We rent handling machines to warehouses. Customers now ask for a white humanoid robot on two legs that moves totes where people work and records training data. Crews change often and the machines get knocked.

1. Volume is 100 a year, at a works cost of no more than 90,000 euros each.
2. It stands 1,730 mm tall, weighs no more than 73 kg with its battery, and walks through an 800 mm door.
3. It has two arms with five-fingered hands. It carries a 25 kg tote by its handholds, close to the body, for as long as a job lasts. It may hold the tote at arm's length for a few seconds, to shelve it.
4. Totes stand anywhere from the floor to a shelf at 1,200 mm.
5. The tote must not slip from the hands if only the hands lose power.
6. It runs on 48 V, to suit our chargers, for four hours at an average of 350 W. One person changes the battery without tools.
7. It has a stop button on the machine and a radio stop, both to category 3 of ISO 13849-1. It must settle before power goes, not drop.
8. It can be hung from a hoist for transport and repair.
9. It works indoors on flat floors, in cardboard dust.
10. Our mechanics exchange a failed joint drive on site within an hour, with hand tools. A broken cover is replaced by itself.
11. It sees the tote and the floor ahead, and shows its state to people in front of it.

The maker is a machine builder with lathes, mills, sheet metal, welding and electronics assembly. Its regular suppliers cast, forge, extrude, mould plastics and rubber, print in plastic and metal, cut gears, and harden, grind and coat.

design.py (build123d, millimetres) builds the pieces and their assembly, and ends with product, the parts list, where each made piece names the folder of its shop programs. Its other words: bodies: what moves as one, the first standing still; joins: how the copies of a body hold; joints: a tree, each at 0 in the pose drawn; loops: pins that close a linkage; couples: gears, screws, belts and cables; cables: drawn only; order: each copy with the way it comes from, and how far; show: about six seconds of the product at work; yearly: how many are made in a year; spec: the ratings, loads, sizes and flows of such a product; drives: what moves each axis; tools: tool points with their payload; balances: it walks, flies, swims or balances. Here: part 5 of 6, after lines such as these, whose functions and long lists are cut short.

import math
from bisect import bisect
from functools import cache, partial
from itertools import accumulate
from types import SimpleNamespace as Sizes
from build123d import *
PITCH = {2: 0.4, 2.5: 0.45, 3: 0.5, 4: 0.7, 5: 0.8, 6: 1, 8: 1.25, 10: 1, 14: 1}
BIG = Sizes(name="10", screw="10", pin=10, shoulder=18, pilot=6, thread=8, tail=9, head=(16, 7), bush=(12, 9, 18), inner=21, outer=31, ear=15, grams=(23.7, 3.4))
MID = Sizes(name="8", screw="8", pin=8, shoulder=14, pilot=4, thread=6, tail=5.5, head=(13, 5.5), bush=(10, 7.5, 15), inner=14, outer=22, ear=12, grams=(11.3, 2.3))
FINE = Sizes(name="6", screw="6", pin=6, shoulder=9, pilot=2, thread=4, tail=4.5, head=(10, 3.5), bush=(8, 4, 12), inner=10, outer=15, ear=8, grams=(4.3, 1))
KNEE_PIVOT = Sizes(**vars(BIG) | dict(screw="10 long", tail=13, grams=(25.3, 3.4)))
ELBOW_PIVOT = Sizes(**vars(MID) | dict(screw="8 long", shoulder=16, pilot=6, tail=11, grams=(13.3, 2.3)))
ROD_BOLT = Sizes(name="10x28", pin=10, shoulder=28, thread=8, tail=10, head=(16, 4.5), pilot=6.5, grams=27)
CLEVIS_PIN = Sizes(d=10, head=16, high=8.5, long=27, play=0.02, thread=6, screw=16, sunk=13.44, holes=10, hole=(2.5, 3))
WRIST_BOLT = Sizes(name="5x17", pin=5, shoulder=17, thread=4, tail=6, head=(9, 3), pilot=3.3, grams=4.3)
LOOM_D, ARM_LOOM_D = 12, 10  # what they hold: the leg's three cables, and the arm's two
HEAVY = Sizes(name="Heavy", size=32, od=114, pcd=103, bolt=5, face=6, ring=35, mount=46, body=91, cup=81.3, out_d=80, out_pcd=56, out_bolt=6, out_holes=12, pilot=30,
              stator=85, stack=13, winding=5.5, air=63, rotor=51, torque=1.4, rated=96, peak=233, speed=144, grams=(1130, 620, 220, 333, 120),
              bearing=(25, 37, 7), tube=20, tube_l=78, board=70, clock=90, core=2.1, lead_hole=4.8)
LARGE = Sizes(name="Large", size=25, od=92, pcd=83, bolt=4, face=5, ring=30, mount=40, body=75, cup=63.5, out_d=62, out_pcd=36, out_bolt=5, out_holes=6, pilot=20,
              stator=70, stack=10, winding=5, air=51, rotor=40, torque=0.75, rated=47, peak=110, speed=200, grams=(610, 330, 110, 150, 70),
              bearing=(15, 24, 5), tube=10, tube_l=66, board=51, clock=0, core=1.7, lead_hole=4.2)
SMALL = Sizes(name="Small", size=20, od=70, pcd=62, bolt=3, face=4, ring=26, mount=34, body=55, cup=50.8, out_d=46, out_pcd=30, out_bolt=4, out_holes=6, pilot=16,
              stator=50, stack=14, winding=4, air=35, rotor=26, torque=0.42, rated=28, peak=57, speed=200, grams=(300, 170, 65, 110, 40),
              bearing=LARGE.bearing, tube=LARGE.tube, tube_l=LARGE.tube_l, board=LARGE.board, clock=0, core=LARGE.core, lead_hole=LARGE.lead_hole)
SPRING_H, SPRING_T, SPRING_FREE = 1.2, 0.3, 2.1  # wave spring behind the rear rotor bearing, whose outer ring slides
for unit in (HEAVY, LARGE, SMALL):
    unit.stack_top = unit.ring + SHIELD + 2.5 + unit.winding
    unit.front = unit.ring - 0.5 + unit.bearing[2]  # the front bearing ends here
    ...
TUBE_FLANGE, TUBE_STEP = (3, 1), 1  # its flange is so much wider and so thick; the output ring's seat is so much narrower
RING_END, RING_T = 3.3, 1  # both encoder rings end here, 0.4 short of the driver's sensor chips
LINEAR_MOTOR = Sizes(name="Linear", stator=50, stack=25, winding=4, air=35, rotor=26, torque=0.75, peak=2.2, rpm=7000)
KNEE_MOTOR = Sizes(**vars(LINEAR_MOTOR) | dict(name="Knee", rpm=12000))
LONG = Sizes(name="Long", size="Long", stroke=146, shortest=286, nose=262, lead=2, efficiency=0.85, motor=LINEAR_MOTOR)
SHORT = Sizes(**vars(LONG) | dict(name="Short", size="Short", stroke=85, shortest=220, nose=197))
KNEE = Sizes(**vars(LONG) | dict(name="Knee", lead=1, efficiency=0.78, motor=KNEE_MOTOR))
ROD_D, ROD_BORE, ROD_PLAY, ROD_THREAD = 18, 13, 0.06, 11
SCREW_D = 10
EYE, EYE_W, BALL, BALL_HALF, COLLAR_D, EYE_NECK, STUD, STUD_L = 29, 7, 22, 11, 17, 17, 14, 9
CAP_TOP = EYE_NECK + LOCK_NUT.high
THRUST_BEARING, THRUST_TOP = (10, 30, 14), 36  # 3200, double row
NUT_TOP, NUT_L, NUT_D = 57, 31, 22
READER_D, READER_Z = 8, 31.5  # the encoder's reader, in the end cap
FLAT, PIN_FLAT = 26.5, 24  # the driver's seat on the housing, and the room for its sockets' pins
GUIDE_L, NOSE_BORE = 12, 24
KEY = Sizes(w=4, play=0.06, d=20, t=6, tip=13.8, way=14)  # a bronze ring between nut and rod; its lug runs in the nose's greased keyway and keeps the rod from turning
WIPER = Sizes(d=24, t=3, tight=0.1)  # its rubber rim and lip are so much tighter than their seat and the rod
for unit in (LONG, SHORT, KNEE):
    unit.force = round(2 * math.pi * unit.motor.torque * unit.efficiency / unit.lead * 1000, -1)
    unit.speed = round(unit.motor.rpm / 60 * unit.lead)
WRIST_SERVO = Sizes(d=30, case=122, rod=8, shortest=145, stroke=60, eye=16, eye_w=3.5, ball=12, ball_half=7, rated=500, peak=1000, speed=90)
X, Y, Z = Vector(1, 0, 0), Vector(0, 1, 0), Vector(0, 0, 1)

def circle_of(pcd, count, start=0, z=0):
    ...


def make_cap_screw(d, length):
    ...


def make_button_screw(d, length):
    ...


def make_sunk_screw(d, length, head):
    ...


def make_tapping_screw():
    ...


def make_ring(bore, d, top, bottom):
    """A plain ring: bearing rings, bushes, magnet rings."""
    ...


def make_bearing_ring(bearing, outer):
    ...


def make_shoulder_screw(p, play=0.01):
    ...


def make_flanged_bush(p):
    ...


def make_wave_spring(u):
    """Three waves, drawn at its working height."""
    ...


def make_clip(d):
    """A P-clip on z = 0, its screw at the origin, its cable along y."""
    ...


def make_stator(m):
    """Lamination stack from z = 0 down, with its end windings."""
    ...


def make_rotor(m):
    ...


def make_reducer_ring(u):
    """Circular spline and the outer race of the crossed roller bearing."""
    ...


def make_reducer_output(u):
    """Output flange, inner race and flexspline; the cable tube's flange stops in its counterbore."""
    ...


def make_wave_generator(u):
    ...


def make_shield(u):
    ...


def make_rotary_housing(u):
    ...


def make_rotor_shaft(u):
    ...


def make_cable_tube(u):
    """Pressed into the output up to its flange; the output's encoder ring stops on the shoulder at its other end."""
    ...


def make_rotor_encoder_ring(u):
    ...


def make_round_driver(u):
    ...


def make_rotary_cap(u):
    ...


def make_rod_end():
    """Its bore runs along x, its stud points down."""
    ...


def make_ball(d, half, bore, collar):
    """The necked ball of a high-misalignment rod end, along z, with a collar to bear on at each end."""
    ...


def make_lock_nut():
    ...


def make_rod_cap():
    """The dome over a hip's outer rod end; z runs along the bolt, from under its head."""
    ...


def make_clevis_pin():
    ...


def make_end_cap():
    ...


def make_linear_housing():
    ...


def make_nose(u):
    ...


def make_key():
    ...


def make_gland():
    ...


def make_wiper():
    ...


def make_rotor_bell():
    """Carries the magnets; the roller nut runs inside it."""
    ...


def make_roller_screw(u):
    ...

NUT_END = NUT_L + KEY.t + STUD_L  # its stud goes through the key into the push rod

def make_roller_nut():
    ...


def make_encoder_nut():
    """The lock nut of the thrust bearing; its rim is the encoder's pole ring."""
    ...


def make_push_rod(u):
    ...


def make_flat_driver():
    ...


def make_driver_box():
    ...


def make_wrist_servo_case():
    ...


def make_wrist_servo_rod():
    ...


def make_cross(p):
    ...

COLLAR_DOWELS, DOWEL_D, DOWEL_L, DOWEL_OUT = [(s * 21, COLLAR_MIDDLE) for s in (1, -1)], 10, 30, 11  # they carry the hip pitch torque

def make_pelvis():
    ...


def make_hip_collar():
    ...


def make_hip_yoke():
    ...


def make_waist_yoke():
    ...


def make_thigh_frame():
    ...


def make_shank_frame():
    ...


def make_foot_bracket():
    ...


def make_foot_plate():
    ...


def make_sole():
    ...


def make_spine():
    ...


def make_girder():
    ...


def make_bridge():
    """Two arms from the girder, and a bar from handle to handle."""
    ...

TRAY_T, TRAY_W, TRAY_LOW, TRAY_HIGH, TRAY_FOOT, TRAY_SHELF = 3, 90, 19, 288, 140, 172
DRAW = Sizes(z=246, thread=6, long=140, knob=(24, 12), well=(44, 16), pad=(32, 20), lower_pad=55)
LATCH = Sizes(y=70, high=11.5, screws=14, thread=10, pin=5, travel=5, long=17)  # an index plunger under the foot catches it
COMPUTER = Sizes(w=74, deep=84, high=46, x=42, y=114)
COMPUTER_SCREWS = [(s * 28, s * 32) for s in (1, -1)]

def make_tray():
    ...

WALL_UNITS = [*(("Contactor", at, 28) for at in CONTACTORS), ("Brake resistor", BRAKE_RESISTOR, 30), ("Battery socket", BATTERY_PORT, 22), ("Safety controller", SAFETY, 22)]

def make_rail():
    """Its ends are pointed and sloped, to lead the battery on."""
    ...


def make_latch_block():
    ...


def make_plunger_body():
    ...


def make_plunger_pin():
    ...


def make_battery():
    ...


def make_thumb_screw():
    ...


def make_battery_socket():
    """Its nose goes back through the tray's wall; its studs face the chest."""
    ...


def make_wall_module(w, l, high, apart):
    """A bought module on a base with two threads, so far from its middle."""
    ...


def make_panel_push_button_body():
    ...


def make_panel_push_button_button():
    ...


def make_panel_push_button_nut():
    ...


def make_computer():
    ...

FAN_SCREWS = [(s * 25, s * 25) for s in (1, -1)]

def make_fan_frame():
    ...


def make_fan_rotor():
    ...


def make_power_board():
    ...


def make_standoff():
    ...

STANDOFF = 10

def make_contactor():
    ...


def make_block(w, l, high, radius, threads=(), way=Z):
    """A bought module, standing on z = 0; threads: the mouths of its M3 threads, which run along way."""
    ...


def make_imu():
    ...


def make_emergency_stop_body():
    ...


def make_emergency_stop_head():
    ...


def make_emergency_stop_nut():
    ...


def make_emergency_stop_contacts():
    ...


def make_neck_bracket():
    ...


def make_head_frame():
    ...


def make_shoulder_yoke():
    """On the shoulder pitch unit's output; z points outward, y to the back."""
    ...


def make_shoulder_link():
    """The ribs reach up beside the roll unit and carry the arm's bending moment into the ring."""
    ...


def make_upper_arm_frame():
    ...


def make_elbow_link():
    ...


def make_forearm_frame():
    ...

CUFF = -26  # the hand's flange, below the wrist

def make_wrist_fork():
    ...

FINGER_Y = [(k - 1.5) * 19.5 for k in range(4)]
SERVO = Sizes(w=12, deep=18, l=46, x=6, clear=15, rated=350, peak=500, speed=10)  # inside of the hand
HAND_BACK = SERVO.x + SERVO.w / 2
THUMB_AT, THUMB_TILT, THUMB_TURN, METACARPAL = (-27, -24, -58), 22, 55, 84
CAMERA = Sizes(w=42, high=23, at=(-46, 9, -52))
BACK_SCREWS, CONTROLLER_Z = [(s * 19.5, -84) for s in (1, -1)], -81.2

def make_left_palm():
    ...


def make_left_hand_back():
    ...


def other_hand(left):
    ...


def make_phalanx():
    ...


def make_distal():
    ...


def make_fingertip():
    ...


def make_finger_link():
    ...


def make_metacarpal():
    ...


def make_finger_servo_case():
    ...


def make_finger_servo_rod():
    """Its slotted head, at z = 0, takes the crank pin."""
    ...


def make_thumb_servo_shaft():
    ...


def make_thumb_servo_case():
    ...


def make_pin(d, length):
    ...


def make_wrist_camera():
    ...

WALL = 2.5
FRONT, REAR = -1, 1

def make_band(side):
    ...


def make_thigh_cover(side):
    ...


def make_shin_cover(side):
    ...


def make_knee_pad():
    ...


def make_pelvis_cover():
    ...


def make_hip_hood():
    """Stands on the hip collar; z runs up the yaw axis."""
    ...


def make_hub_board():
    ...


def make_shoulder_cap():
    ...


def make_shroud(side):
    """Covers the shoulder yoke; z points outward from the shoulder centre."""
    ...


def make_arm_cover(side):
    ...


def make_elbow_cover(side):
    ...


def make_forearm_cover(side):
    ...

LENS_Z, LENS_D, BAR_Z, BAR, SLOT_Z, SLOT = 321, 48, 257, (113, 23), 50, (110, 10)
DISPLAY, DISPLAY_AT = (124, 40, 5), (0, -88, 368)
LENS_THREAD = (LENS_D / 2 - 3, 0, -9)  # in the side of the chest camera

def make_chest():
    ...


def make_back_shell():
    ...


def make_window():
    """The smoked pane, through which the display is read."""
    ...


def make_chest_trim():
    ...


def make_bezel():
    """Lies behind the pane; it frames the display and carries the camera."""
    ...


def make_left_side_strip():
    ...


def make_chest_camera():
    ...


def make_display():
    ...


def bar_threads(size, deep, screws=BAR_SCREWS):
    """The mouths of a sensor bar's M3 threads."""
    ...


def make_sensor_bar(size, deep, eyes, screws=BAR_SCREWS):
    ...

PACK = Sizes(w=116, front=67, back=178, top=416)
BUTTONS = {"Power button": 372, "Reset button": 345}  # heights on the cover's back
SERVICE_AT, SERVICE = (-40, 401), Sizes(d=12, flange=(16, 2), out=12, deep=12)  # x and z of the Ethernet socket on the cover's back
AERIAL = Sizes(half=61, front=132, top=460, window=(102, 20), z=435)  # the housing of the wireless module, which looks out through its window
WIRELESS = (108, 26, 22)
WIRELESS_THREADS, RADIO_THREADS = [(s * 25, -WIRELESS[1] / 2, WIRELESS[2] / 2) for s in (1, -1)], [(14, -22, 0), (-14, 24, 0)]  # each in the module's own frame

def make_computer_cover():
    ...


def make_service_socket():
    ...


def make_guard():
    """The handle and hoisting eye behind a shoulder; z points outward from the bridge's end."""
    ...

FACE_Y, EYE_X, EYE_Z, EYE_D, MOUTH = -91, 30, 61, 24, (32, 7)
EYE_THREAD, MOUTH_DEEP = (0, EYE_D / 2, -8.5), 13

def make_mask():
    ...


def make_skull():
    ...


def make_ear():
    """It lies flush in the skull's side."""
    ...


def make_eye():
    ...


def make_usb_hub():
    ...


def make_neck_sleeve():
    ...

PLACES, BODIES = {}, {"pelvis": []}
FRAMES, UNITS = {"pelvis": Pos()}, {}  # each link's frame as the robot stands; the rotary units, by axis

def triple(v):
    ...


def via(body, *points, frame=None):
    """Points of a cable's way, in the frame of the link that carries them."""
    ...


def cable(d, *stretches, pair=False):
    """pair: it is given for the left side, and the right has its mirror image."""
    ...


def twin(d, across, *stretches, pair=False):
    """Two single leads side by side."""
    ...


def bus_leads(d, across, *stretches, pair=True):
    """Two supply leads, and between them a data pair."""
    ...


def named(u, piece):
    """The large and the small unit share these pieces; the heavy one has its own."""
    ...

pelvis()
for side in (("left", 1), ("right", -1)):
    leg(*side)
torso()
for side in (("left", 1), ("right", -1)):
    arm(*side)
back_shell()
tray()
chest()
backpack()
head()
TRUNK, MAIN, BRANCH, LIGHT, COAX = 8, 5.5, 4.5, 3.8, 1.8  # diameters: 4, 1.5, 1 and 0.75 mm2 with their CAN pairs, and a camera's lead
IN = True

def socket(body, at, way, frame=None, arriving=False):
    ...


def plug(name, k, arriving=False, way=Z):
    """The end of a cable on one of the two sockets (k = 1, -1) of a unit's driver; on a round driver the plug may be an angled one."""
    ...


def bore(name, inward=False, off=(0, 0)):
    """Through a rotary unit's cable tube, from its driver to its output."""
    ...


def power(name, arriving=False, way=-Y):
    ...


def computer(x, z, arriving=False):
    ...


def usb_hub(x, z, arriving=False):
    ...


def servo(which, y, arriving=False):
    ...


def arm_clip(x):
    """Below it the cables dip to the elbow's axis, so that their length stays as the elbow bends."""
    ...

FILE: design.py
cable(2.5, socket("torso", (2.5, PACK.back - 23, BUTTONS["Power button"]), -Y), via("torso", (1, 120, 370), (11, 66, 341), (32, 24, 314), (50, 2, 283)), power("button", IN))
# Waist, neck and computers
cable(MAIN, power("WAIST"), via("torso", (81, -10, 145), (82, -11, 166), (83, -15, 187), (85, -29, 202), (86, -45, 227), (83, -58, 248), (68, -72, 254)), plug("waist left", 1, IN))
cable(MAIN, plug("waist left", -1), via("torso", (24, -81, 253), (0, -81, 254), (-24, -81, 253)), plug("waist right", 1, IN))
cable(BRANCH, power("ARM_L"), via("torso", (77, -6, 121), (74, -8, 134), (72, -6, 165), (72, -9, 221), (71, -8, 248), (64, -9, 267), (52, -14, 283), (34, -24, 307), (13, -29, 322),
      (6, -30, 337)), plug("left shoulder pitch", 1, IN))
cable(BRANCH, power("ARM_R", way=-X - Y), via("torso", (21, -11, 119), (6, -24, 142), (-12, -23, 173), (-38, -14, 240), (-39, -22, 301), (-26, -29, 329)),
      plug("right shoulder pitch", 1, IN, Y))
cable(LIGHT, power("NECK"), via("torso", (34, -8, 148), (37, -6, 177), (39, -8, 199), (42, -14, 228), (38, -13, 302), (24, -11, 322)), plug("neck yaw", -1, IN))
cable(LIGHT, power("12V_L"), via("torso", (80, -3, 204), (78, -4, 215), (68, 3, 242), (47, -1, 282), (46, 1, 291), (47, 9, 301), (49, 28, 308)), computer(42, 308, IN))
cable(LIGHT, power("12V_R"), via("torso", (19, -13, 206), (3, -14, 216), (-29, -19, 233), (-42, -18, 249), (-48, -11, 266), (-44, 28, 303)), computer(-42, 308, IN))
cable(BRANCH, power("link"), via("torso", (58, 1, 205), (60, -2, 214), (60, 3, 237), (43, 3, 263), (40, 10, 305), (39, 31, 314)), computer(34, 308, IN))
cable(3, computer(10, 308), via("torso", (1, 60, 308)), computer(-10, 308, IN))
cable(LIGHT, plug("neck yaw", 1), via("torso", (-13, 0, 362), (-4, 0, 363), (3, 1, 383), (2, 0, 387)), bore("neck yaw", off=(2, 0)), via("neck", (1.5, 1, -3), (0, 4, 7), (-20, 19, 24),
      (-37, 19, 25), (-49, 15, 27)), plug("neck pitch", -1, IN, -X + Y + Z))
# Cameras, sensors and lights
cable(3.5, computer(-22, 310), via("torso", (-15, 49, 320), (-11, 33, 326), (-7, 17, 342), (-8, 11, 358), (-2, 0, 383)), bore("neck yaw", off=(-2, 0)), via("neck", (-1, -3, 6),
      (3, -26, 23)), via("head", (-3, -39, -17), (-4, -47, 8), (-2, -60, 23)), usb_hub(0, -2, IN))
for s in (1, -1):
    cable(2.5, usb_hub(s * 13, 4), via("head", (s * 16, -58, 37), (s * 25, -53, 54)), socket("head", (s * EYE_X, FACE_Y + 22, EYE_Z), Y, arriving=IN))
bus_leads(1, X, usb_hub(10, -5), via("head", (10, -66, 18), (9, -66, 5)), socket("head", (8, FACE_Y + MOUTH_DEEP, 0), Y, arriving=IN), pair=False)
cable(3, socket("torso", (-20, AERIAL.front + WALL + WIRELESS[2] - 3, AERIAL.z - WIRELESS[1] / 2), -Z), via("torso", (-20, 155, 390), (-20, 140, 375), (-22, 100, 358), (-26, 62, 335), (-28, 54, 318)),
      computer(-28, 305, IN))
cable(3, socket("torso", (SERVICE_AT[0], PACK.back - 9, SERVICE_AT[1] - SERVICE.d / 2), -Z), via("torso", (-40, 163, 380), (-40, 140, 374), (-40, 100, 362), (-39, 62, 336), (-38, 53, 316)),
      computer(-38, 302, IN))
cable(3, computer(22, 311), via("torso", (11, 5, 319), (2, -29, 338)), socket("torso", Vector(DISPLAY_AT) + Y * DISPLAY[2], Y, arriving=IN))
cable(3, computer(16, 308), via("torso", (8, 9, 316)), socket("torso", (0, -97, LENS_Z), Y, arriving=IN))
cable(3, computer(-16, 308), via("torso", (-10, 11, 310), (-6, -26, 311), (-4, -51, 300), (-2, -66, 283)), socket("torso", (0, -101, BAR_Z), Y, arriving=IN))
cable(3, computer(-34, 308), via("torso", (-29, -8, 312), (-18, -46, 304), (-7, -69, 238), (-7, -70, 210), (-8, -69, 157), (-6, -66, 118), (-3, -62, 79), (-2, -65, 64)),
      socket("torso", (0, -85, SLOT_Z), Y, arriving=IN))
# Arms
cable(BRANCH, plug("left shoulder pitch", -1), via("torso", (11, 21, 352), (13, 11, 351)), bore("left shoulder pitch", off=(0, 2)), via("left shoulder", (-76, -1, -3), (-66, -14, -5),
      (-60, -32, -4), (-26, -59, 0)), via("left shoulder link", (3, -55, 0)), plug("left shoulder roll", -1, IN, X + Z), pair=True)
cable(BRANCH, plug("left shoulder roll", 1, way=-X + Y + Z), via("left shoulder link", (-13, -50, -14), (-14, -47, -23), (-20, -32, -36), (-21, -12, -47), (-19, -1, -48), (-15, 5, -47),
      (-4, 12, -51)), bore("left arm twist", IN, (-1.2, 0)), via("left upper arm", (-1, 0, -75), (0, 0, -87), (11, 0, -95)), plug("left arm twist", -1, IN), pair=True)
cable(BRANCH, plug("left arm twist", 1, way=-Y + Z), via("left upper arm", (-22, -20, -87), (-26, -32, -78), (-31, -60, -45), (-24, -70, -36), (-22, -74, -33), (-15, -84, -32)),
      plug("left elbow", -1, IN), pair=True)
cable(BRANCH, plug("left elbow", 1), via("left upper arm", (17, -84, -31), (29, -71, -36), (33, -64, -54), (32, -50, -72), (26, -36, -90), (22, -23, -110), (17, -6, -136), (6, 8, -158)),
      arm_clip(1.2), via("left upper arm", (8, 1, -224), (14, -13, -231), (19, -29, -249), (19, -25, -269)), via("left elbow link", (20, 13, 18)), plug("left forearm twist", -1, IN, Y + Z),
      pair=True)
cable(LIGHT, plug("left forearm twist", 1, way=-X), via("left elbow link", (-6, 36, 10), (0, 36, 4)), bore("left forearm twist", off=(1.2, 0)), via("left forearm", (5, 9, -54),
      (10, 12, -85), (20, 7, -112)), servo("outer", -6, IN), pair=True)
cable(LIGHT, servo("outer", 6), via("left forearm", (-1, -5, -123)), servo("inner", -6, IN), pair=True)
cable(LIGHT, servo("inner", 6), via("left forearm", (-18, 14, -184)), via("left hand", (-7, 9, -10)), via("left hand", (0, 0, CUFF + 1), (0, 0, CUFF - 4), (0, 0, CONTROLLER_Z + 7)), pair=True)
cable(COAX, computer(28, 310), via("torso", (27, 37, 325), (24, 12, 342), (28, 5, 346)), bore("left shoulder pitch", off=(0, -3)), via("left shoulder", (-67, -15, 0), (-55, -43, 0),
      (-41, -57, -2), (-19, -60, -5)), via("left shoulder link", (12, -42, -25), (20, -12, -45), (18, -1, -47), (5, 12, -51)), bore("left arm twist", IN, (2.4, 0)),
      via("left upper arm", (2, 6, -104)), arm_clip(-2.4), via("left upper arm", (-9, -6, -228), (-13, -19, -236), (-17, -31, -256)), via("left elbow link", (-9, 11, 17), (-1, 37, 12),
      (-1, 39, 5)), bore("left forearm twist", off=(-2.2, 0)), via("left forearm", (-3, -1, -13), (-5, 8, -41), (0, 2, -85), (-2, 3, -100), (-8, 8, -130), (-15, -1, -154),
      (-21, -5, -180)), via("left hand", (-28, -5, 0), (-43, -11, -8)), socket("left hand", (CAMERA.at[0] - 10, CAMERA.at[1], CAMERA.at[2] + 26), Z, FRAMES["left palm"], IN), pair=True)
# Hands and fans
bus_leads(0.8, Y, via("left hand", (0, -3, CONTROLLER_Z + 7), (2, 2, -60), (2, 2, -46), (0, 0, -40), (-6, -5.3, THUMB_AT[2] + 20), (THUMB_AT[0] + 5, THUMB_AT[1] + 4.5, THUMB_AT[2] + 20), frame=FRAMES["left palm"]))
bus_leads(0.6, X, via("left hand", (-8, -10, -83), (-19, -10, -83), frame=FRAMES["left palm"]), via("left hand", (-27, -42, -77), (-27, -52, -75)),
          socket("left thumb base", (HAND_BACK, 0, SERVO.clear + SERVO.l - 5), X, FRAMES["left thumb servo"], IN))
for y in FINGER_Y:
    bus_leads(0.6, X, via("left hand", (SERVO.x, y, -91), (SERVO.x, y * 0.85, -89.5), (SERVO.x, math.copysign(12, y) if abs(y) > 14 else y * 0.5, CONTROLLER_Z - 7.5), frame=FRAMES["left palm"]))
# A fingertip's lead runs up the slot on the palm side of pins and link, close to both pivots, so that its length hardly changes.
TIP_LEAD = [(0, 0, -30), (0, 0, -24), (0, 0, -11), (-2.6, 0, -3)]
for name in ("left index", "left middle", "left ring", "left little"):
    cable(1, via(f"{name} tip", *TIP_LEAD), via(name, (-3.3, 0, -36), (-3.6, 0, -23), (-6, 0, -10)),
          via("left hand", (-8, 0, 3), (-7.2, 0, 8), (-4.6, 0, 11.5), (-4, 0, SERVO.clear), frame=FRAMES[f"{name} servo"]), pair=True)
cable(1, via("left thumb", *TIP_LEAD), via("left thumb base", (-3.3, 0, 6), (-4, 0, SERVO.clear), frame=FRAMES["left thumb servo"]), pair=True)
twin(1, Y, socket("torso", (COMPUTER.x + COMPUTER.w / 2, COMPUTER.y, TRAY_HIGH + 18), X), socket("torso", (COMPUTER.x + 30, COMPUTER.y, TRAY_HIGH + COMPUTER.high + 8), X, arriving=IN),
      pair=True)


# ================================================================ the pieces
PIECES, SHAPES = {}, {}
ALLOY, STEEL, STAINLESS, BRONZE, NYLON, BLEND = "aluminium 7075-T6", "alloy steel 42CrMo4", "stainless steel 304", "phosphor bronze", "PA12", "PC-ABS"
BLACK, WHITE = "#222225 anodised aluminium", "#f0f0f0 paint"


def made(name, shape, material, finish, **more):
    PIECES[name], SHAPES[name] = {"folder": name.lower().replace(" ", "_"), "material": material, "finish": finish, **more}, shape


def bought(name, shape, what, material=None, finish=None, grams=None, **more):
    PIECES[name], SHAPES[name] = {"bought": what, **{k: v for k, v in dict(material=material, finish=finish, grams=grams).items() if v}, **more}, shape


def thread(d, start, end, male=False, pitch=None):
    return {"male": male, "d": d, "pitch": pitch or PITCH[d], "from": triple(start), "to": triple(end)}


def rotary_pieces(u):
    n, reducer = u.name, f"flat strain wave reducer {u.size}, 100 to 1, {u.rated} N m, with crossed roller output bearing and lip seal"
    motor = f"frameless torque motor {u.stator} x {u.stack}, 48 V, {u.torque} N m"
    made(f"{n} housing", lambda: make_rotary_housing(u), ALLOY, BLACK)
    made(f"{n} shield", lambda: make_shield(u), ALLOY, BLACK)
    made(f"{n} rotor shaft", lambda: make_rotor_shaft(u), ALLOY, "aluminium")
    bought(f"{n} reducer ring", lambda: make_reducer_ring(u), reducer, "alloy steel", "blackened steel", u.grams[0])
    bought(f"{n} reducer output", lambda: make_reducer_output(u), reducer, "bearing steel", "bright steel", u.grams[1], threads=[thread(u.out_bolt, p, p - Z * 10) for p in circle_of(u.out_pcd, u.out_holes)])
    bought(f"{n} wave generator", lambda: make_wave_generator(u), reducer, "bearing steel", "bright steel", u.grams[2])
    bought(f"{n} stator", lambda: make_stator(u), motor, "electrical steel and copper", "copper", u.grams[3])
    bought(f"{n} rotor", lambda: make_rotor(u), motor, "steel and NdFeB", "nickel", u.grams[4])


def rotary_inner_pieces(u, bearing, newtons):
    for ring in ("outer", "inner"):
        bought(named(u, f"rotor bearing {ring} ring"), partial(make_bearing_ring, u.bearing, ring == "outer"), f"BEARING {bearing}")
    bought(named(u, "wave spring"), lambda: make_wave_spring(u), f"wave spring washer for bearing {bearing}, {SPRING_FREE} high when free, {newtons} N", "spring steel", "blackened steel")
    bought(named(u, "rotor encoder ring"), lambda: make_rotor_encoder_ring(u), f"magnetic encoder pole ring {u.hub + 18}, bore {u.hub}", "steel and ferrite rubber", "dark grey rubber", u.hub - 2)
    bought(named(u, "output encoder ring"), lambda: make_ring(u.tube - TUBE_STEP, u.tube + 10, RING_T, 0), f"absolute encoder magnet ring {u.tube + 10}, bore {u.tube - TUBE_STEP}", "NdFeB", "nickel", 1 + u.tube / 10)
    made(named(u, "cable tube"), lambda: make_cable_tube(u), STAINLESS, "stainless steel")
    made(named(u, "round driver"), lambda: make_round_driver(u), "FR4", "green")
    made(named(u, "rotary cap"), lambda: make_rotary_cap(u), BLEND, "black plastic")


def roller_pieces(u):
    n, spindle = u.name, f"planetary roller screw and nut {SCREW_D} x {u.lead}, stroke {u.stroke}, 13 kN dynamic, 18 kN static"
    bought(f"{n} roller screw", lambda: make_roller_screw(u), spindle, "bearing steel", "bright steel", round(0.6 * (u.stroke + 63)), threads=[thread(SCREW_D, Z * -27.5, Z * -THRUST_TOP, True, 0.75)])
    bought(f"{n} roller nut", make_roller_nut, spindle, "bearing steel", "bright steel", 72, threads=[thread(STUD, Z * (-NUT_L - KEY.t), Z * -NUT_END, True)])


def motor_pieces(m):
    motor = f"frameless servo motor {m.stator} x {m.stack}, 48 V, {m.torque} N m, {m.peak} N m peak, {m.rpm} rpm"
    bought(f"{m.name} stator", lambda: make_stator(m), motor, "electrical steel and copper", "copper", 190)
    bought(f"{m.name} rotor", lambda: make_rotor(m), motor, "steel and NdFeB", "nickel", 75)


def pivot_pieces(p):
    bought(f"Pivot screw {p.screw}", lambda: make_shoulder_screw(p), f"shoulder screw {p.pin} h6 x {p.shoulder}, M{p.thread} x {p.tail}, 12.9, with locking patch", "alloy steel 12.9", "bright steel", p.grams[0],
           threads=[thread(p.thread, Z * 0, Z * -p.tail, True)])
    bought(f"Bush {p.name}", lambda: make_flanged_bush(p), f"flanged composite bush {p.pin} x {p.bush[0]} x {p.bush[1]}, flange {p.bush[2]}", "steel strip with bronze and PTFE lining", "tin-plated steel", p.grams[1])


def screw_piece(name):
    d, length = (float(v) if "." in v else int(v) for v in name.rpartition("M")[2].split("x"))
    maker, standard = (make_cap_screw, "ISO4762") if name.startswith("Cap") else (make_button_screw, "ISO7380")
    bought(name, lambda: maker(d, length), f"{standard} M{d}x{length}")


for size in (HEAVY, LARGE, SMALL):
    rotary_pieces(size)
rotary_inner_pieces(HEAVY, 6805, 60)
rotary_inner_pieces(LARGE, 6802, 30)
for bolt in (ROD_BOLT, WRIST_BOLT):
    bought(f"Fitted bolt {bolt.name}", partial(make_shoulder_screw, bolt), f"low head shoulder screw {bolt.pin} h6 x {bolt.shoulder}, M{bolt.thread} x {bolt.tail}, 12.9, with locking patch", "alloy steel 12.9",
           "bright steel", bolt.grams, threads=[thread(bolt.thread, Z * 0, Z * -bolt.tail, True)])
for size in (LONG, SHORT, KNEE):
    roller_pieces(size)
for size in (LINEAR_MOTOR, KNEE_MOTOR):
    motor_pieces(size)
for size in (LONG, SHORT):
    made(f"{size.name} nose", partial(make_nose, size), ALLOY, BLACK)
    made(f"{size.name} push rod", partial(make_push_rod, size), STAINLESS, "dark grey steel")
made("Linear housing", make_linear_housing, ALLOY, BLACK)
for size in (BIG, MID, FINE, KNEE_PIVOT, ELBOW_PIVOT):
    pivot_pieces(size)
for name in PLACES:
    if name.startswith(("Cap screw", "Button screw")):
        screw_piece(name)
bought("Tapping screw 2.9x9.5", make_tapping_screw, "TAPPING 2.9x9.5")

bought("Dowel", partial(make_pin, DOWEL_D, DOWEL_L), f"hardened dowel pin {DOWEL_D} m6 x {DOWEL_L}, steel, ISO 8734", "hardened steel, 60 HRC", "ground steel", 18.5)
made("Key", make_key, BRONZE, "bronze")
made("Gland", make_gland, ALLOY, BLACK)
bought("Wiper", make_wiper, f"rod wiper {ROD_D} x {WIPER.d} x {WIPER.t}, NBR moulded over a steel ring", "rubber NBR", "black rubber", 2)
made("Clevis pin", make_clevis_pin, STEEL, "blackened steel")
bought("Countersunk screw M6x16", partial(make_sunk_screw, CLEVIS_PIN.thread, CLEVIS_PIN.screw, CLEVIS_PIN.sunk), "ISO10642 M6x16")  # set with thread locker
THRUST = "double row angular contact ball bearing 3200, 10 x 30 x 14, sealed"
bought("Thrust bearing outer ring", lambda: make_bearing_ring(THRUST_BEARING, True), THRUST, "bearing steel", "ground steel", 35)
bought("Thrust bearing inner ring", lambda: make_bearing_ring(THRUST_BEARING, False), THRUST, "bearing steel", "ground steel", 15)
made("Flat driver", make_flat_driver, "FR4", "green")
made("Driver box", make_driver_box, BLEND, "#333335 plastic")
made("End cap", make_end_cap, ALLOY, BLACK)
made("Rotor bell", make_rotor_bell, STEEL, "blackened steel")
ENCODER = "absolute multi-turn magnetic encoder, pole ring on a lock nut M10 x 0.75 and 8 mm reader with Wiegand turn counter (no battery), 8192 steps x 4096 turns, 3.3 V, SPI"
bought("Encoder nut", make_encoder_nut, ENCODER, "steel", "dark grey steel", 17, threads=[thread(SCREW_D, Z * -28, Z * -THRUST_TOP, pitch=0.75)])
bought("Encoder head", lambda: make_ring(0, READER_D + 0.05, PIN_FLAT - 12, 0), "absolute multi-turn encoder reader, 8 mm barrel, Wiegand turn counter, 3.3 V, SPI", "stainless steel", "stainless steel", 3)
bought("Guide bush", lambda: make_ring(ROD_D, ROD_D + 2, GUIDE_L, 0), f"wrapped composite bush 18 x 20 x {GUIDE_L}", "steel strip with bronze and PTFE lining", "tin-plated steel", 5.2)
ROD_END = "high-misalignment rod end, bore 10, stud M14 x 1, 35 degrees, 18 kN"
bought("Rod end", make_rod_end, ROD_END, "alloy steel", "dark grey steel", 32, threads=[thread(STUD, Z * (1 - EYE_NECK), Z * (-CAP_TOP - 6), True)])
bought("Rod end ball", lambda: make_ball(BALL, BALL_HALF, ROD_BOLT.pin, COLLAR_D), ROD_END, "bearing steel", "chrome", 33)
bought("Lock nut", make_lock_nut, "thin lock nut M14 x 1, 17 across flats", "steel", "blackened steel", 3, threads=[thread(STUD, Z * -EYE_NECK, Z * -CAP_TOP)])
made("Rod end cap", make_rod_cap, NYLON, "#2e2e30 plastic")
made("Big cross", lambda: make_cross(BIG), STEEL, "blackened steel")
made("Ankle cross", lambda: make_cross(MID), STEEL, "blackened steel")
made("Wrist cross", lambda: make_cross(FINE), STEEL, "blackened steel")
made("Hip yoke", make_hip_yoke, ALLOY, BLACK)
made("Waist yoke", make_waist_yoke, ALLOY, BLACK)
made("Thigh frame", make_thigh_frame, ALLOY, BLACK)
made("Shank frame", make_shank_frame, ALLOY, BLACK)
made("Foot bracket", make_foot_bracket, ALLOY, BLACK)
made("Foot plate", make_foot_plate, ALLOY, "#77777a anodised aluminium")
made("Sole", make_sole, "rubber", "#6a6a6a rubber")
for name, maker in {"Pelvis": make_pelvis, "Hip collar": make_hip_collar, "Spine": make_spine, "Shoulder girder": make_girder, "Neck bracket": make_neck_bracket, "Head frame": make_head_frame,
                    "Shoulder yoke": make_shoulder_yoke, "Shoulder link": make_shoulder_link, "Upper arm frame": make_upper_arm_frame, "Elbow link": make_elbow_link,
                    "Forearm frame": make_forearm_frame, "Wrist fork": make_wrist_fork, "Handle bridge": make_bridge, "Battery rail": make_rail, "Latch block": make_latch_block}.items():
    made(name, maker, ALLOY, BLACK)
for name, maker in {"Thigh cover": make_thigh_cover, "Thigh band": make_band, "Shin cover": make_shin_cover, "Elbow cover": make_elbow_cover}.items():
    for half, side in (("front", FRONT), ("rear", REAR)):
        made(f"{name} {half}", partial(maker, side), NYLON if name in ("Elbow cover", "Thigh band") else BLEND, "#c4c4c4 paint" if "band" in name else WHITE)
made("Arm cover rear", partial(make_arm_cover, REAR), BLEND, WHITE)
made("Forearm cover rear", partial(make_forearm_cover, REAR), BLEND, WHITE, inside="black plastic")
for name, maker, finish in (("arm cover front", partial(make_arm_cover, FRONT), WHITE), ("forearm cover front", partial(make_forearm_cover, FRONT), WHITE),
                            ("shroud front", partial(make_shroud, FRONT), WHITE), ("shroud rear", partial(make_shroud, REAR), WHITE), ("palm", make_left_palm, WHITE), ("hand back", make_left_hand_back, WHITE), ("ear", make_ear, "#bdbdbd paint"),
                            ("side strip", make_left_side_strip, WHITE)):
    made(f"Left {name}", maker, NYLON, finish)
    made(f"Right {name}", lambda name=name: other_hand(shape(f"Left {name}")), NYLON, finish)
for name, maker in {"Knee pad": make_knee_pad, "Shoulder cap": make_shoulder_cap, "Computer cover": make_computer_cover,
                    "Face": make_mask, "Skull": make_skull, "Phalanx": make_phalanx, "Distal phalanx": make_distal}.items():
    made(name, maker, NYLON, WHITE)
made("Chest shell", make_chest, BLEND, WHITE)
made("Back shell", make_back_shell, BLEND, WHITE)
made("Pelvis cover", make_pelvis_cover, NYLON, "#a8a8a8 paint")
made("Hip hood", make_hip_hood, NYLON, "#2e2e30 plastic")
made("Handle", make_guard, ALLOY, "#48484a anodised aluminium")
made("Neck sleeve", make_neck_sleeve, NYLON, "black plastic")
made("Metacarpal", make_metacarpal, NYLON, "black plastic")
made("Chest window", make_window, "resin", "#18181a clear plastic")
made("Chest trim", make_chest_trim, NYLON, "#6c6c6e paint")
made("Chest bezel", make_bezel, NYLON, "#101012 plastic")
made("Finger link", make_finger_link, STAINLESS, "stainless steel")
made("Tray", make_tray, "aluminium 5052-H32", "aluminium")
made("Power board", make_power_board, "FR4", "green")
made("Hub board", make_hub_board, "FR4", "green")
bought("Battery", make_battery, "slide-in lithium-ion battery pack 48 V, 1.4 kWh, 80 A, with protection, thermistors, fuse and blind-mate connector", "aluminium and cells", "#e8e8e8 paint", 9000)
bought("Battery screw", make_thumb_screw, f"captive knurled thumb screw M{DRAW.thread} x {DRAW.long}, knob {DRAW.knob[0]}", STAINLESS, "stainless steel", 55,
       threads=[thread(DRAW.thread, Z * (16 - DRAW.long), Z * -DRAW.long, True)])
wall_threads = lambda piece: [thread(4, (0, s * apart, 0), (0, s * apart, 7)) for apart in {apart for name, _, apart in WALL_UNITS if name == piece} for s in (1, -1)]
m3_threads = lambda mouths, way, depth: [thread(3, mouth, Vector(mouth) + way * depth) for mouth in mouths]
bought("Battery socket", make_battery_socket, "floating blind-mate battery connector, panel half, 2 x 100 A with M6 studs and 4 pilot contacts", "PBT and copper", "black plastic", 55, threads=wall_threads("Battery socket"))
bought("Brake resistor", lambda: make_wall_module(27, 50, 16, 30), "wirewound resistor in an aluminium housing, 4.7 ohm, 50 W, 2 kJ pulse, with a 130 C thermal fuse in series", "aluminium", "gold anodised aluminium", 55, threads=wall_threads("Brake resistor"))
bought("Safety controller", lambda: make_wall_module(48, 34, 22, 22), "two-channel safety controller, 12 V, category 3, with monitored reset, contactor feedback and two delayed 2 A outputs", "PA66", "yellow plastic", 70,
       threads=wall_threads("Safety controller"))
PLUNGER = "index plunger M10x1, pin 5, travel 5, no rest position"
bought("Index plunger body", make_plunger_body, PLUNGER, "zinc steel", "zinc steel", 10, threads=[thread(LATCH.thread, Z * -1, Z * -LATCH.long, True)])
bought("Index plunger pin", make_plunger_pin, PLUNGER, "steel pin, blackened, with a pa6 knob", "black", 10)
for name, action in zip(BUTTONS, ("latching, flush, 2 A", "momentary, flush, 2 A")):
    what = f"panel push button 12 mm, {action}"
    bought(f"{name} body", make_panel_push_button_body, what, STAINLESS, "stainless steel", 5, threads=[thread(12, Z * 0, Z * -12, True, 0.75)])
    bought(f"{name} cap", make_panel_push_button_button, what, STAINLESS, "stainless steel", 0.8)
    bought(f"{name} nut", make_panel_push_button_nut, what, "nickel brass", "nickel", 1.1, threads=[thread(12, Z * -2, Z * -5, pitch=0.75)])
for d in (LOOM_D, ARM_LOOM_D):
    bought(f"Cable clip {d}", partial(make_clip, d), f"nylon P-clip {d} mm, M4", "PA66", "black plastic", 1)
bought("Computer", make_computer, "embedded graphics computer with heat sink, 12 V 40 W, Ethernet, USB, two coax camera inputs and six CAN FD ports", "aluminium", BLACK, 520,
       threads=[thread(4, (x, y, 0), (x, y, 8)) for x, y in COMPUTER_SCREWS] + [thread(4, (x, y, COMPUTER.high), (x, y, COMPUTER.high - 10)) for x, y in FAN_SCREWS])
bought("Fan frame", make_fan_frame, "axial fan on a brushless motor, 60 x 60 x 15, 12 V 2 W, 28 m3/h", "PBT", "black plastic", 24)
bought("Fan rotor", make_fan_rotor, "axial fan on a brushless motor, 60 x 60 x 15, 12 V 2 W, 28 m3/h", "PBT", "dark grey plastic", 16)
bought("Standoff", make_standoff, "hexagon standoff M3 x 10", "brass", "nickel", 1.6, threads=[thread(3, Z * 0, Z * STANDOFF)])
bought("Contactor", make_contactor, "DC contactor 100 A, 12 V coil, with mirror contact and pre-charge", "PBT and copper", "black plastic", 190, threads=wall_threads("Contactor"))
bought("Inertial sensor", make_imu, "inertial measurement unit, 9 to 60 V, CAN", "aluminium", BLACK, 12)
STOP = "emergency stop button 16 mm, 30 mm head, twist release, 2 NC"
bought("Stop button body", make_emergency_stop_body, STOP, "pa6", "black plastic", 5, threads=[thread(16, Z * -9.5, Z * -0.5, True, 1)])
bought("Stop button head", make_emergency_stop_head, STOP, "pa6", "red plastic", 6)
bought("Stop button contacts", make_emergency_stop_contacts, STOP, "pa6", "grey plastic", 5)
bought("Stop button nut", make_emergency_stop_nut, STOP, "pa6", "grey plastic", 1.5, threads=[thread(16, Z * -5.9, Z * -2, pitch=1)])
bought("Radio stop receiver", lambda: make_block(44, 56, 25, 4, RADIO_THREADS), "two-channel radio stop receiver, 12 V, 2 NC, two M3 threads", "ABS", "#3a3a3c plastic", 70, threads=m3_threads(RADIO_THREADS, Z, 6))
bought("Wireless module", lambda: make_block(*WIRELESS, 2, WIRELESS_THREADS, Y), "Wi-Fi 6 module with two built-in aerials, USB 5 V, two M3 threads", "ABS", "#1c1c1e plastic", 45, threads=m3_threads(WIRELESS_THREADS, Y, 6))
ETHERNET = "panel socket M12, X-coded Ethernet, angled lead"
bought("Service socket", make_service_socket, ETHERNET, "nickel brass", "nickel", 12, threads=[thread(SERVICE.d, Z * 0, Z * -SERVICE.deep, True, 0.75)])
bought("Service socket nut", make_panel_push_button_nut, ETHERNET, "nickel brass", "nickel", 1.1, threads=[thread(SERVICE.d, Z * -2, Z * -5, pitch=0.75)])
bought("USB hub", make_usb_hub, "four-port USB 3 hub module with two ears, potted, 5 V", "epoxy", "black plastic", 9)
bought("Display", make_display, "OLED display module 124 x 40 with two ears, 5 V", "glass", "black plastic", 35)
bought("Chest camera", make_chest_camera, "fisheye camera with 48 mm bezel, 5 V, M3 thread in its side", "aluminium and glass", "#151517 plastic", 60, threads=m3_threads([LENS_THREAD], -X, 6))
bought("Depth camera", lambda: make_sensor_bar(BAR, 22, (-42, -10, 10, 42)), "stereo depth camera bar 113 x 23, USB 5 V, two M3 threads", "aluminium and glass", "#151517 plastic", 100, threads=m3_threads(bar_threads(BAR, 22), -Y, 5))
bought("Floor sensor", lambda: make_sensor_bar(SLOT, 16, ()), "time-of-flight sensor bar 110 x 10, 5 V, two M3 threads", "polycarbonate", "#222224 plastic", 20, threads=m3_threads(bar_threads(SLOT, 16), -Y, 5))
bought("Eye camera", make_eye, "colour camera in a 24 mm barrel, USB 5 V, M3 thread in its side", "aluminium and glass", "#0c0c0e plastic", 22, threads=m3_threads([EYE_THREAD], -Y, 5))
bought("Mouth light", lambda: make_sensor_bar(MOUTH, MOUTH_DEEP, (), (0,)), "white LED light bar 32 x 7 with its own controller, USB 5 V 0.5 W, M3 thread in its side", "polycarbonate", "#ffffff plastic", 4,
       threads=m3_threads(bar_threads(MOUTH, MOUTH_DEEP, (0,)), -Y, 5))
WRIST = "ball screw servo actuator 30 mm with driver, absolute encoder and spherical eyes, 48 V 60 W, 500 N, 1000 N peak, stroke 60"
bought("Wrist servo case", make_wrist_servo_case, WRIST, "aluminium", BLACK, 190)
bought("Wrist servo rod", make_wrist_servo_rod, WRIST, "stainless steel", "bright steel", 40)
bought("Wrist servo ball", lambda: make_ball(WRIST_SERVO.ball, WRIST_SERVO.ball_half, WRIST_BOLT.pin, 9), WRIST, "bearing steel", "chrome", 6)
FINGER = (f"micro linear servo actuator {SERVO.w} x {SERVO.deep} x {SERVO.l} with slotted head, self-locking lead screw, absolute position sensor and RS-485 in and out, "
          f"12 V 8 W, {SERVO.rated} N, {SERVO.peak} N peak and unpowered, stroke 10")
bought("Finger servo case", make_finger_servo_case, FINGER, "aluminium", BLACK, 34)
bought("Finger servo rod", make_finger_servo_rod, FINGER, "stainless steel", "bright steel", 2)
THUMB = "planetary servo gear motor 14 mm, ground steel case, 6 mm square shaft, absolute encoder, RS-485, 12 V 4 W, 1.2 N m"
bought("Thumb servo case", make_thumb_servo_case, THUMB, "steel", "blackened steel", 24)
bought("Thumb servo shaft", make_thumb_servo_shaft, THUMB, "steel", "bright steel", 2)
bought("Hand controller", lambda: make_block(14, 27, 18, 1), "servo bus controller, potted, 48 V and CAN in, six ports of 12 V and RS-485 out, 50 W", "epoxy", "black plastic", 14)
bought("Fingertip", make_fingertip, "tactile fingertip with rubber skin, 12 V, RS-485, 1 mm four-core lead", "silicone rubber", "black rubber", 4)
bought("Wrist camera", make_wrist_camera, "short-range depth camera 42 x 52 x 23, picture and 12 V over one coax", "aluminium and glass", "#68686a paint", 65)
bought("Insert M3x6", lambda: make_ring(3, 4, 0, -6), "INSERT M3x6")
bought("Pin 3x16", partial(make_pin, 3, 16), "ISO2338 3x16")
for size in ("2x12", "2x16", "2x80", "3x80"):
    bought(f"Pin {size}", partial(make_pin, *map(int, size.split("x"))), f"ground hardened steel pin {size}", "bearing steel", "bright steel")


@cache
def shape(name):
    return SHAPES[name]()


if __name__ == "__main__":
    assembly = Compound(children=[
        *[at * shape("Pelvis") for at in PLACES["Pelvis"]],  # Pelvis
        *[at * shape("Heavy housing") for at in PLACES["Heavy housing"]],  # Heavy housing
        *[at * shape("Heavy stator") for at in PLACES["Heavy stator"]],  # Heavy stator
        *[at * shape("Heavy wave spring") for at in PLACES["Heavy wave spring"]],  # Heavy wave spring
        *[at * shape("Heavy rotor bearing outer ring") for at in PLACES["Heavy rotor bearing outer ring"]],  # Heavy rotor bearing outer ring
        *[at * shape("Heavy rotor bearing inner ring") for at in PLACES["Heavy rotor bearing inner ring"]],  # Heavy rotor bearing inner ring
        *[at * shape("Heavy rotor shaft") for at in PLACES["Heavy rotor shaft"]],  # Heavy rotor shaft
        *[at * shape("Heavy rotor") for at in PLACES["Heavy rotor"]],  # Heavy rotor
        *[at * shape("Heavy shield") for at in PLACES["Heavy shield"]],  # Heavy shield
        *[at * shape("Heavy reducer ring") for at in PLACES["Heavy reducer ring"]],  # Heavy reducer ring
        *[at * shape("Heavy reducer output") for at in PLACES["Heavy reducer output"]],  # Heavy reducer output
        *[at * shape("Heavy wave generator") for at in PLACES["Heavy wave generator"]],  # Heavy wave generator
        *[at * shape("Cap screw M5x40") for at in PLACES["Cap screw M5x40"]],  # Cap screw M5x40
        *[at * shape("Heavy cable tube") for at in PLACES["Heavy cable tube"]],  # Heavy cable tube
        *[at * shape("Heavy rotor encoder ring") for at in PLACES["Heavy rotor encoder ring"]],  # Heavy rotor encoder ring
        *[at * shape("Heavy output encoder ring") for at in PLACES["Heavy output encoder ring"]],  # Heavy output encoder ring
        *[at * shape("Heavy round driver") for at in PLACES["Heavy round driver"]],  # Heavy round driver
        *[at * shape("Heavy rotary cap") for at in PLACES["Heavy rotary cap"]],  # Heavy rotary cap
        *[at * shape("Cap screw M2.5x12") for at in PLACES["Cap screw M2.5x12"]],  # Cap screw M2.5x12
        *[at * shape("Cap screw M5x50") for at in PLACES["Cap screw M5x50"]],  # Cap screw M5x50
        *[at * shape("Inertial sensor") for at in PLACES["Inertial sensor"]],  # Inertial sensor
        *[at * shape("Cap screw M3x8") for at in PLACES["Cap screw M3x8"]],  # Cap screw M3x8
        *[at * shape("Pelvis cover") for at in PLACES["Pelvis cover"]],  # Pelvis cover
        *[at * shape("Button screw M4x10") for at in PLACES["Button screw M4x10"]],  # Button screw M4x10
        *[at * shape("Dowel") for at in PLACES["Dowel"]],  # Dowel
        *[at * shape("Hip collar") for at in PLACES["Hip collar"]],  # Hip collar
        *[at * shape("Cap screw M8x25") for at in PLACES["Cap screw M8x25"]],  # Cap screw M8x25
        *[at * shape("Hip hood") for at in PLACES["Hip hood"]],  # Hip hood
        *[at * shape("Hub board") for at in PLACES["Hub board"]],  # Hub board
        *[at * shape("Tapping screw 2.9x9.5") for at in PLACES["Tapping screw 2.9x9.5"]],  # Tapping screw 2.9x9.5
        *[at * shape("Hip yoke") for at in PLACES["Hip yoke"]],  # Hip yoke
        *[at * shape("Cap screw M6x16") for at in PLACES["Cap screw M6x16"]],  # Cap screw M6x16
        *[at * shape("Bush 10") for at in PLACES["Bush 10"]],  # Bush 10
        *[at * shape("Big cross") for at in PLACES["Big cross"]],  # Big cross
        *[at * shape("Pivot screw 10") for at in PLACES["Pivot screw 10"]],  # Pivot screw 10
        *[at * shape("Thigh frame") for at in PLACES["Thigh frame"]],  # Thigh frame
        *[at * shape("Linear housing") for at in PLACES["Linear housing"]],  # Linear housing
        *[at * shape("Thrust bearing outer ring") for at in PLACES["Thrust bearing outer ring"]],  # Thrust bearing outer ring
        *[at * shape("Thrust bearing inner ring") for at in PLACES["Thrust bearing inner ring"]],  # Thrust bearing inner ring
        *[at * shape("Knee stator") for at in PLACES["Knee stator"]],  # Knee stator
        *[at * shape("Rotor bell") for at in PLACES["Rotor bell"]],  # Rotor bell
        *[at * shape("Knee rotor") for at in PLACES["Knee rotor"]],  # Knee rotor
        *[at * shape("Knee roller screw") for at in PLACES["Knee roller screw"]],  # Knee roller screw
        *[at * shape("Knee roller nut") for at in PLACES["Knee roller nut"]],  # Knee roller nut
        *[at * shape("Encoder nut") for at in PLACES["Encoder nut"]],  # Encoder nut
        *[at * shape("End cap") for at in PLACES["End cap"]],  # End cap
        *[at * shape("Cap screw M4x20") for at in PLACES["Cap screw M4x20"]],  # Cap screw M4x20
        *[at * shape("Encoder head") for at in PLACES["Encoder head"]],  # Encoder head
        *[at * shape("Key") for at in PLACES["Key"]],  # Key
        *[at * shape("Long push rod") for at in PLACES["Long push rod"]],  # Long push rod
        *[at * shape("Long nose") for at in PLACES["Long nose"]],  # Long nose
        *[at * shape("Button screw M3x8") for at in PLACES["Button screw M3x8"]],  # Button screw M3x8
        *[at * shape("Gland") for at in PLACES["Gland"]],  # Gland
        *[at * shape("Guide bush") for at in PLACES["Guide bush"]],  # Guide bush
        *[at * shape("Wiper") for at in PLACES["Wiper"]],  # Wiper
        *[at * shape("Flat driver") for at in PLACES["Flat driver"]],  # Flat driver
        *[at * shape("Driver box") for at in PLACES["Driver box"]],  # Driver box
        *[at * shape("Cap screw M3x12") for at in PLACES["Cap screw M3x12"]],  # Cap screw M3x12
        *[at * shape("Rod end") for at in PLACES["Rod end"]],  # Rod end
        *[at * shape("Rod end ball") for at in PLACES["Rod end ball"]],  # Rod end ball
        *[at * shape("Lock nut") for at in PLACES["Lock nut"]],  # Lock nut
        *[at * shape("Shank frame") for at in PLACES["Shank frame"]],  # Shank frame
        *[at * shape("Clevis pin") for at in PLACES["Clevis pin"]],  # Clevis pin
        *[at * shape("Countersunk screw M6x16") for at in PLACES["Countersunk screw M6x16"]],  # Countersunk screw M6x16
        *[at * shape("Pivot screw 10 long") for at in PLACES["Pivot screw 10 long"]],  # Pivot screw 10 long
        *[at * shape("Linear stator") for at in PLACES["Linear stator"]],  # Linear stator
        *[at * shape("Linear rotor") for at in PLACES["Linear rotor"]],  # Linear rotor
        *[at * shape("Long roller screw") for at in PLACES["Long roller screw"]],  # Long roller screw
        *[at * shape("Long roller nut") for at in PLACES["Long roller nut"]],  # Long roller nut
        *[at * shape("Fitted bolt 10x28") for at in PLACES["Fitted bolt 10x28"]],  # Fitted bolt 10x28
        *[at * shape("Rod end cap") for at in PLACES["Rod end cap"]],  # Rod end cap
        *[at * shape("Bush 8") for at in PLACES["Bush 8"]],  # Bush 8
        *[at * shape("Ankle cross") for at in PLACES["Ankle cross"]],  # Ankle cross
        *[at * shape("Pivot screw 8") for at in PLACES["Pivot screw 8"]],  # Pivot screw 8
        *[at * shape("Foot plate") for at in PLACES["Foot plate"]],  # Foot plate
        *[at * shape("Sole") for at in PLACES["Sole"]],  # Sole
        *[at * shape("Foot bracket") for at in PLACES["Foot bracket"]],  # Foot bracket
        *[at * shape("Cap screw M5x16") for at in PLACES["Cap screw M5x16"]],  # Cap screw M5x16
        *[at * shape("Short roller screw") for at in PLACES["Short roller screw"]],  # Short roller screw
        *[at * shape("Short roller nut") for at in PLACES["Short roller nut"]],  # Short roller nut
        *[at * shape("Short push rod") for at in PLACES["Short push rod"]],  # Short push rod
        *[at * shape("Short nose") for at in PLACES["Short nose"]],  # Short nose
        *[at * shape("Cable clip 12") for at in PLACES["Cable clip 12"]],  # Cable clip 12
        *[at * shape("Shin cover front") for at in PLACES["Shin cover front"]],  # Shin cover front
        *[at * shape("Shin cover rear") for at in PLACES["Shin cover rear"]],  # Shin cover rear
        *[at * shape("Knee pad") for at in PLACES["Knee pad"]],  # Knee pad
        *[at * shape("Thigh cover rear") for at in PLACES["Thigh cover rear"]],  # Thigh cover rear
        *[at * shape("Thigh cover front") for at in PLACES["Thigh cover front"]],  # Thigh cover front
        *[at * shape("Thigh band rear") for at in PLACES["Thigh band rear"]],  # Thigh band rear
        *[at * shape("Thigh band front") for at in PLACES["Thigh band front"]],  # Thigh band front
        *[at * shape("Waist yoke") for at in PLACES["Waist yoke"]],  # Waist yoke
        *[at * shape("Spine") for at in PLACES["Spine"]],  # Spine
        *[at * shape("Shoulder girder") for at in PLACES["Shoulder girder"]],  # Shoulder girder
        *[at * shape("Cap screw M6x20") for at in PLACES["Cap screw M6x20"]],  # Cap screw M6x20
        *[at * shape("Small housing") for at in PLACES["Small housing"]],  # Small housing
        *[at * shape("Small stator") for at in PLACES["Small stator"]],  # Small stator
        *[at * shape("Wave spring") for at in PLACES["Wave spring"]],  # Wave spring
        *[at * shape("Rotor bearing outer ring") for at in PLACES["Rotor bearing outer ring"]],  # Rotor bearing outer ring
        *[at * shape("Rotor bearing inner ring") for at in PLACES["Rotor bearing inner ring"]],  # Rotor bearing inner ring
        *[at * shape("Small rotor shaft") for at in PLACES["Small rotor shaft"]],  # Small rotor shaft
        *[at * shape("Small rotor") for at in PLACES["Small rotor"]],  # Small rotor
        *[at * shape("Small shield") for at in PLACES["Small shield"]],  # Small shield
        *[at * shape("Small reducer ring") for at in PLACES["Small reducer ring"]],  # Small reducer ring
        *[at * shape("Small reducer output") for at in PLACES["Small reducer output"]],  # Small reducer output
        *[at * shape("Small wave generator") for at in PLACES["Small wave generator"]],  # Small wave generator
        *[at * shape("Cap screw M3x30") for at in PLACES["Cap screw M3x30"]],  # Cap screw M3x30
        *[at * shape("Cable tube") for at in PLACES["Cable tube"]],  # Cable tube
        *[at * shape("Rotor encoder ring") for at in PLACES["Rotor encoder ring"]],  # Rotor encoder ring
        *[at * shape("Output encoder ring") for at in PLACES["Output encoder ring"]],  # Output encoder ring
        *[at * shape("Round driver") for at in PLACES["Round driver"]],  # Round driver
        *[at * shape("Rotary cap") for at in PLACES["Rotary cap"]],  # Rotary cap
        *[at * shape("Cap screw M3x40") for at in PLACES["Cap screw M3x40"]],  # Cap screw M3x40
        *[at * shape("Shoulder yoke") for at in PLACES["Shoulder yoke"]],  # Shoulder yoke
        *[at * shape("Large housing") for at in PLACES["Large housing"]],  # Large housing
        *[at * shape("Large stator") for at in PLACES["Large stator"]],  # Large stator
        *[at * shape("Large rotor shaft") for at in PLACES["Large rotor shaft"]],  # Large rotor shaft
        *[at * shape("Large rotor") for at in PLACES["Large rotor"]],  # Large rotor
        *[at * shape("Large shield") for at in PLACES["Large shield"]],  # Large shield
        *[at * shape("Large reducer ring") for at in PLACES["Large reducer ring"]],  # Large reducer ring
        *[at * shape("Large reducer output") for at in PLACES["Large reducer output"]],  # Large reducer output
        *[at * shape("Large wave generator") for at in PLACES["Large wave generator"]],  # Large wave generator
        *[at * shape("Cap screw M4x35") for at in PLACES["Cap screw M4x35"]],  # Cap screw M4x35
        *[at * shape("Upper arm frame") for at in PLACES["Upper arm frame"]],  # Upper arm frame
        *[at * shape("Cable clip 10") for at in PLACES["Cable clip 10"]],  # Cable clip 10
        *[at * shape("Shoulder link") for at in PLACES["Shoulder link"]],  # Shoulder link
        *[at * shape("Cap screw M4x16") for at in PLACES["Cap screw M4x16"]],  # Cap screw M4x16
        *[at * shape("Cap screw M4x45") for at in PLACES["Cap screw M4x45"]],  # Cap screw M4x45
        *[at * shape("Shoulder cap") for at in PLACES["Shoulder cap"]],  # Shoulder cap
        *[at * shape("Elbow link") for at in PLACES["Elbow link"]],  # Elbow link
        *[at * shape("Elbow cover rear") for at in PLACES["Elbow cover rear"]],  # Elbow cover rear
        *[at * shape("Elbow cover front") for at in PLACES["Elbow cover front"]],  # Elbow cover front
        *[at * shape("Pivot screw 8 long") for at in PLACES["Pivot screw 8 long"]],  # Pivot screw 8 long
        *[at * shape("Forearm frame") for at in PLACES["Forearm frame"]],  # Forearm frame
        *[at * shape("Bush 6") for at in PLACES["Bush 6"]],  # Bush 6
        *[at * shape("Wrist cross") for at in PLACES["Wrist cross"]],  # Wrist cross
        *[at * shape("Pivot screw 6") for at in PLACES["Pivot screw 6"]],  # Pivot screw 6
        *[at * shape("Left palm") for at in PLACES["Left palm"]],  # Left palm
        *[at * shape("Insert M3x6") for at in PLACES["Insert M3x6"]],  # Insert M3x6
        *[at * shape("Hand controller") for at in PLACES["Hand controller"]],  # Hand controller
        *[at * shape("Phalanx") for at in PLACES["Phalanx"]],  # Phalanx
        *[at * shape("Finger servo case") for at in PLACES["Finger servo case"]],  # Finger servo case
        *[at * shape("Finger servo rod") for at in PLACES["Finger servo rod"]],  # Finger servo rod
        *[at * shape("Pin 2x12") for at in PLACES["Pin 2x12"]],  # Pin 2x12
        *[at * shape("Finger link") for at in PLACES["Finger link"]],  # Finger link
        *[at * shape("Distal phalanx") for at in PLACES["Distal phalanx"]],  # Distal phalanx
        *[at * shape("Fingertip") for at in PLACES["Fingertip"]],  # Fingertip
        *[at * shape("Pin 3x16") for at in PLACES["Pin 3x16"]],  # Pin 3x16
        *[at * shape("Pin 2x16") for at in PLACES["Pin 2x16"]],  # Pin 2x16
        *[at * shape("Pin 3x80") for at in PLACES["Pin 3x80"]],  # Pin 3x80
        *[at * shape("Pin 2x80") for at in PLACES["Pin 2x80"]],  # Pin 2x80
        *[at * shape("Left hand back") for at in PLACES["Left hand back"]],  # Left hand back
        *[at * shape("Thumb servo case") for at in PLACES["Thumb servo case"]],  # Thumb servo case
        *[at * shape("Thumb servo shaft") for at in PLACES["Thumb servo shaft"]],  # Thumb servo shaft
        *[at * shape("Metacarpal") for at in PLACES["Metacarpal"]],  # Metacarpal
        *[at * shape("Wrist camera") for at in PLACES["Wrist camera"]],  # Wrist camera
        *[at * shape("Wrist fork") for at in PLACES["Wrist fork"]],  # Wrist fork
        *[at * shape("Button screw M3x10") for at in PLACES["Button screw M3x10"]],  # Button screw M3x10
        *[at * shape("Wrist servo case") for at in PLACES["Wrist servo case"]],  # Wrist servo case
        *[at * shape("Wrist servo rod") for at in PLACES["Wrist servo rod"]],  # Wrist servo rod
        *[at * shape("Wrist servo ball") for at in PLACES["Wrist servo ball"]],  # Wrist servo ball
        *[at * shape("Fitted bolt 5x17") for at in PLACES["Fitted bolt 5x17"]],  # Fitted bolt 5x17
        *[at * shape("Left shroud rear") for at in PLACES["Left shroud rear"]],  # Left shroud rear
        *[at * shape("Left shroud front") for at in PLACES["Left shroud front"]],  # Left shroud front
        *[at * shape("Arm cover rear") for at in PLACES["Arm cover rear"]],  # Arm cover rear
        *[at * shape("Left arm cover front") for at in PLACES["Left arm cover front"]],  # Left arm cover front
        *[at * shape("Forearm cover rear") for at in PLACES["Forearm cover rear"]],  # Forearm cover rear
        *[at * shape("Left forearm cover front") for at in PLACES["Left forearm cover front"]],  # Left forearm cover front
        *[at * shape("Right palm") for at in PLACES["Right palm"]],  # Right palm
        *[at * shape("Right hand back") for at in PLACES["Right hand back"]],  # Right hand back
        *[at * shape("Right shroud rear") for at in PLACES["Right shroud rear"]],  # Right shroud rear
        *[at * shape("Right shroud front") for at in PLACES["Right shroud front"]],  # Right shroud front
        *[at * shape("Right arm cover front") for at in PLACES["Right arm cover front"]],  # Right arm cover front
        *[at * shape("Right forearm cover front") for at in PLACES["Right forearm cover front"]],  # Right forearm cover front
        *[at * shape("Back shell") for at in PLACES["Back shell"]],  # Back shell
        *[at * shape("Handle bridge") for at in PLACES["Handle bridge"]],  # Handle bridge
        *[at * shape("Cap screw M5x20") for at in PLACES["Cap screw M5x20"]],  # Cap screw M5x20
        *[at * shape("Tray") for at in PLACES["Tray"]],  # Tray
        *[at * shape("Standoff") for at in PLACES["Standoff"]],  # Standoff
        *[at * shape("Power board") for at in PLACES["Power board"]],  # Power board
        *[at * shape("Button screw M3x6") for at in PLACES["Button screw M3x6"]],  # Button screw M3x6
        *[at * shape("Contactor") for at in PLACES["Contactor"]],  # Contactor
        *[at * shape("Brake resistor") for at in PLACES["Brake resistor"]],  # Brake resistor
        *[at * shape("Battery socket") for at in PLACES["Battery socket"]],  # Battery socket
        *[at * shape("Safety controller") for at in PLACES["Safety controller"]],  # Safety controller
        *[at * shape("Battery rail") for at in PLACES["Battery rail"]],  # Battery rail
        *[at * shape("Latch block") for at in PLACES["Latch block"]],  # Latch block
        *[at * shape("Computer") for at in PLACES["Computer"]],  # Computer
        *[at * shape("Fan frame") for at in PLACES["Fan frame"]],  # Fan frame
        *[at * shape("Fan rotor") for at in PLACES["Fan rotor"]],  # Fan rotor
        *[at * shape("Button screw M6x12") for at in PLACES["Button screw M6x12"]],  # Button screw M6x12
        *[at * shape("Chest shell") for at in PLACES["Chest shell"]],  # Chest shell
        *[at * shape("Chest bezel") for at in PLACES["Chest bezel"]],  # Chest bezel
        *[at * shape("Chest window") for at in PLACES["Chest window"]],  # Chest window
        *[at * shape("Chest trim") for at in PLACES["Chest trim"]],  # Chest trim
        *[at * shape("Display") for at in PLACES["Display"]],  # Display
        *[at * shape("Chest camera") for at in PLACES["Chest camera"]],  # Chest camera
        *[at * shape("Depth camera") for at in PLACES["Depth camera"]],  # Depth camera
        *[at * shape("Floor sensor") for at in PLACES["Floor sensor"]],  # Floor sensor
        *[at * shape("Left side strip") for at in PLACES["Left side strip"]],  # Left side strip

        *[at * shape("Right side strip") for at in PLACES["Right side strip"]],  # Right side strip
        *[at * shape("Computer cover") for at in PLACES["Computer cover"]],  # Computer cover
        *[at * shape("Stop button body") for at in PLACES["Stop button body"]],  # Stop button body
        *[at * shape("Stop button head") for at in PLACES["Stop button head"]],  # Stop button head
        *[at * shape("Stop button nut") for at in PLACES["Stop button nut"]],  # Stop button nut
        *[at * shape("Stop button contacts") for at in PLACES["Stop button contacts"]],  # Stop button contacts
        *[at * shape("Power button body") for at in PLACES["Power button body"]],  # Power button body
        *[at * shape("Power button cap") for at in PLACES["Power button cap"]],  # Power button cap
        *[at * shape("Power button nut") for at in PLACES["Power button nut"]],  # Power button nut
        *[at * shape("Reset button body") for at in PLACES["Reset button body"]],  # Reset button body
        *[at * shape("Reset button cap") for at in PLACES["Reset button cap"]],  # Reset button cap
        *[at * shape("Reset button nut") for at in PLACES["Reset button nut"]],  # Reset button nut
        *[at * shape("Service socket") for at in PLACES["Service socket"]],  # Service socket
        *[at * shape("Service socket nut") for at in PLACES["Service socket nut"]],  # Service socket nut
        *[at * shape("Wireless module") for at in PLACES["Wireless module"]],  # Wireless module
        *[at * shape("Radio stop receiver") for at in PLACES["Radio stop receiver"]],  # Radio stop receiver
        *[at * shape("Handle") for at in PLACES["Handle"]],  # Handle
        *[at * shape("Cap screw M6x30") for at in PLACES["Cap screw M6x30"]],  # Cap screw M6x30
        *[at * shape("Battery") for at in PLACES["Battery"]],  # Battery
        *[at * shape("Battery screw") for at in PLACES["Battery screw"]],  # Battery screw
        *[at * shape("Index plunger body") for at in PLACES["Index plunger body"]],  # Index plunger body
        *[at * shape("Index plunger pin") for at in PLACES["Index plunger pin"]],  # Index plunger pin
        *[at * shape("Neck bracket") for at in PLACES["Neck bracket"]],  # Neck bracket
        *[at * shape("Neck sleeve") for at in PLACES["Neck sleeve"]],  # Neck sleeve
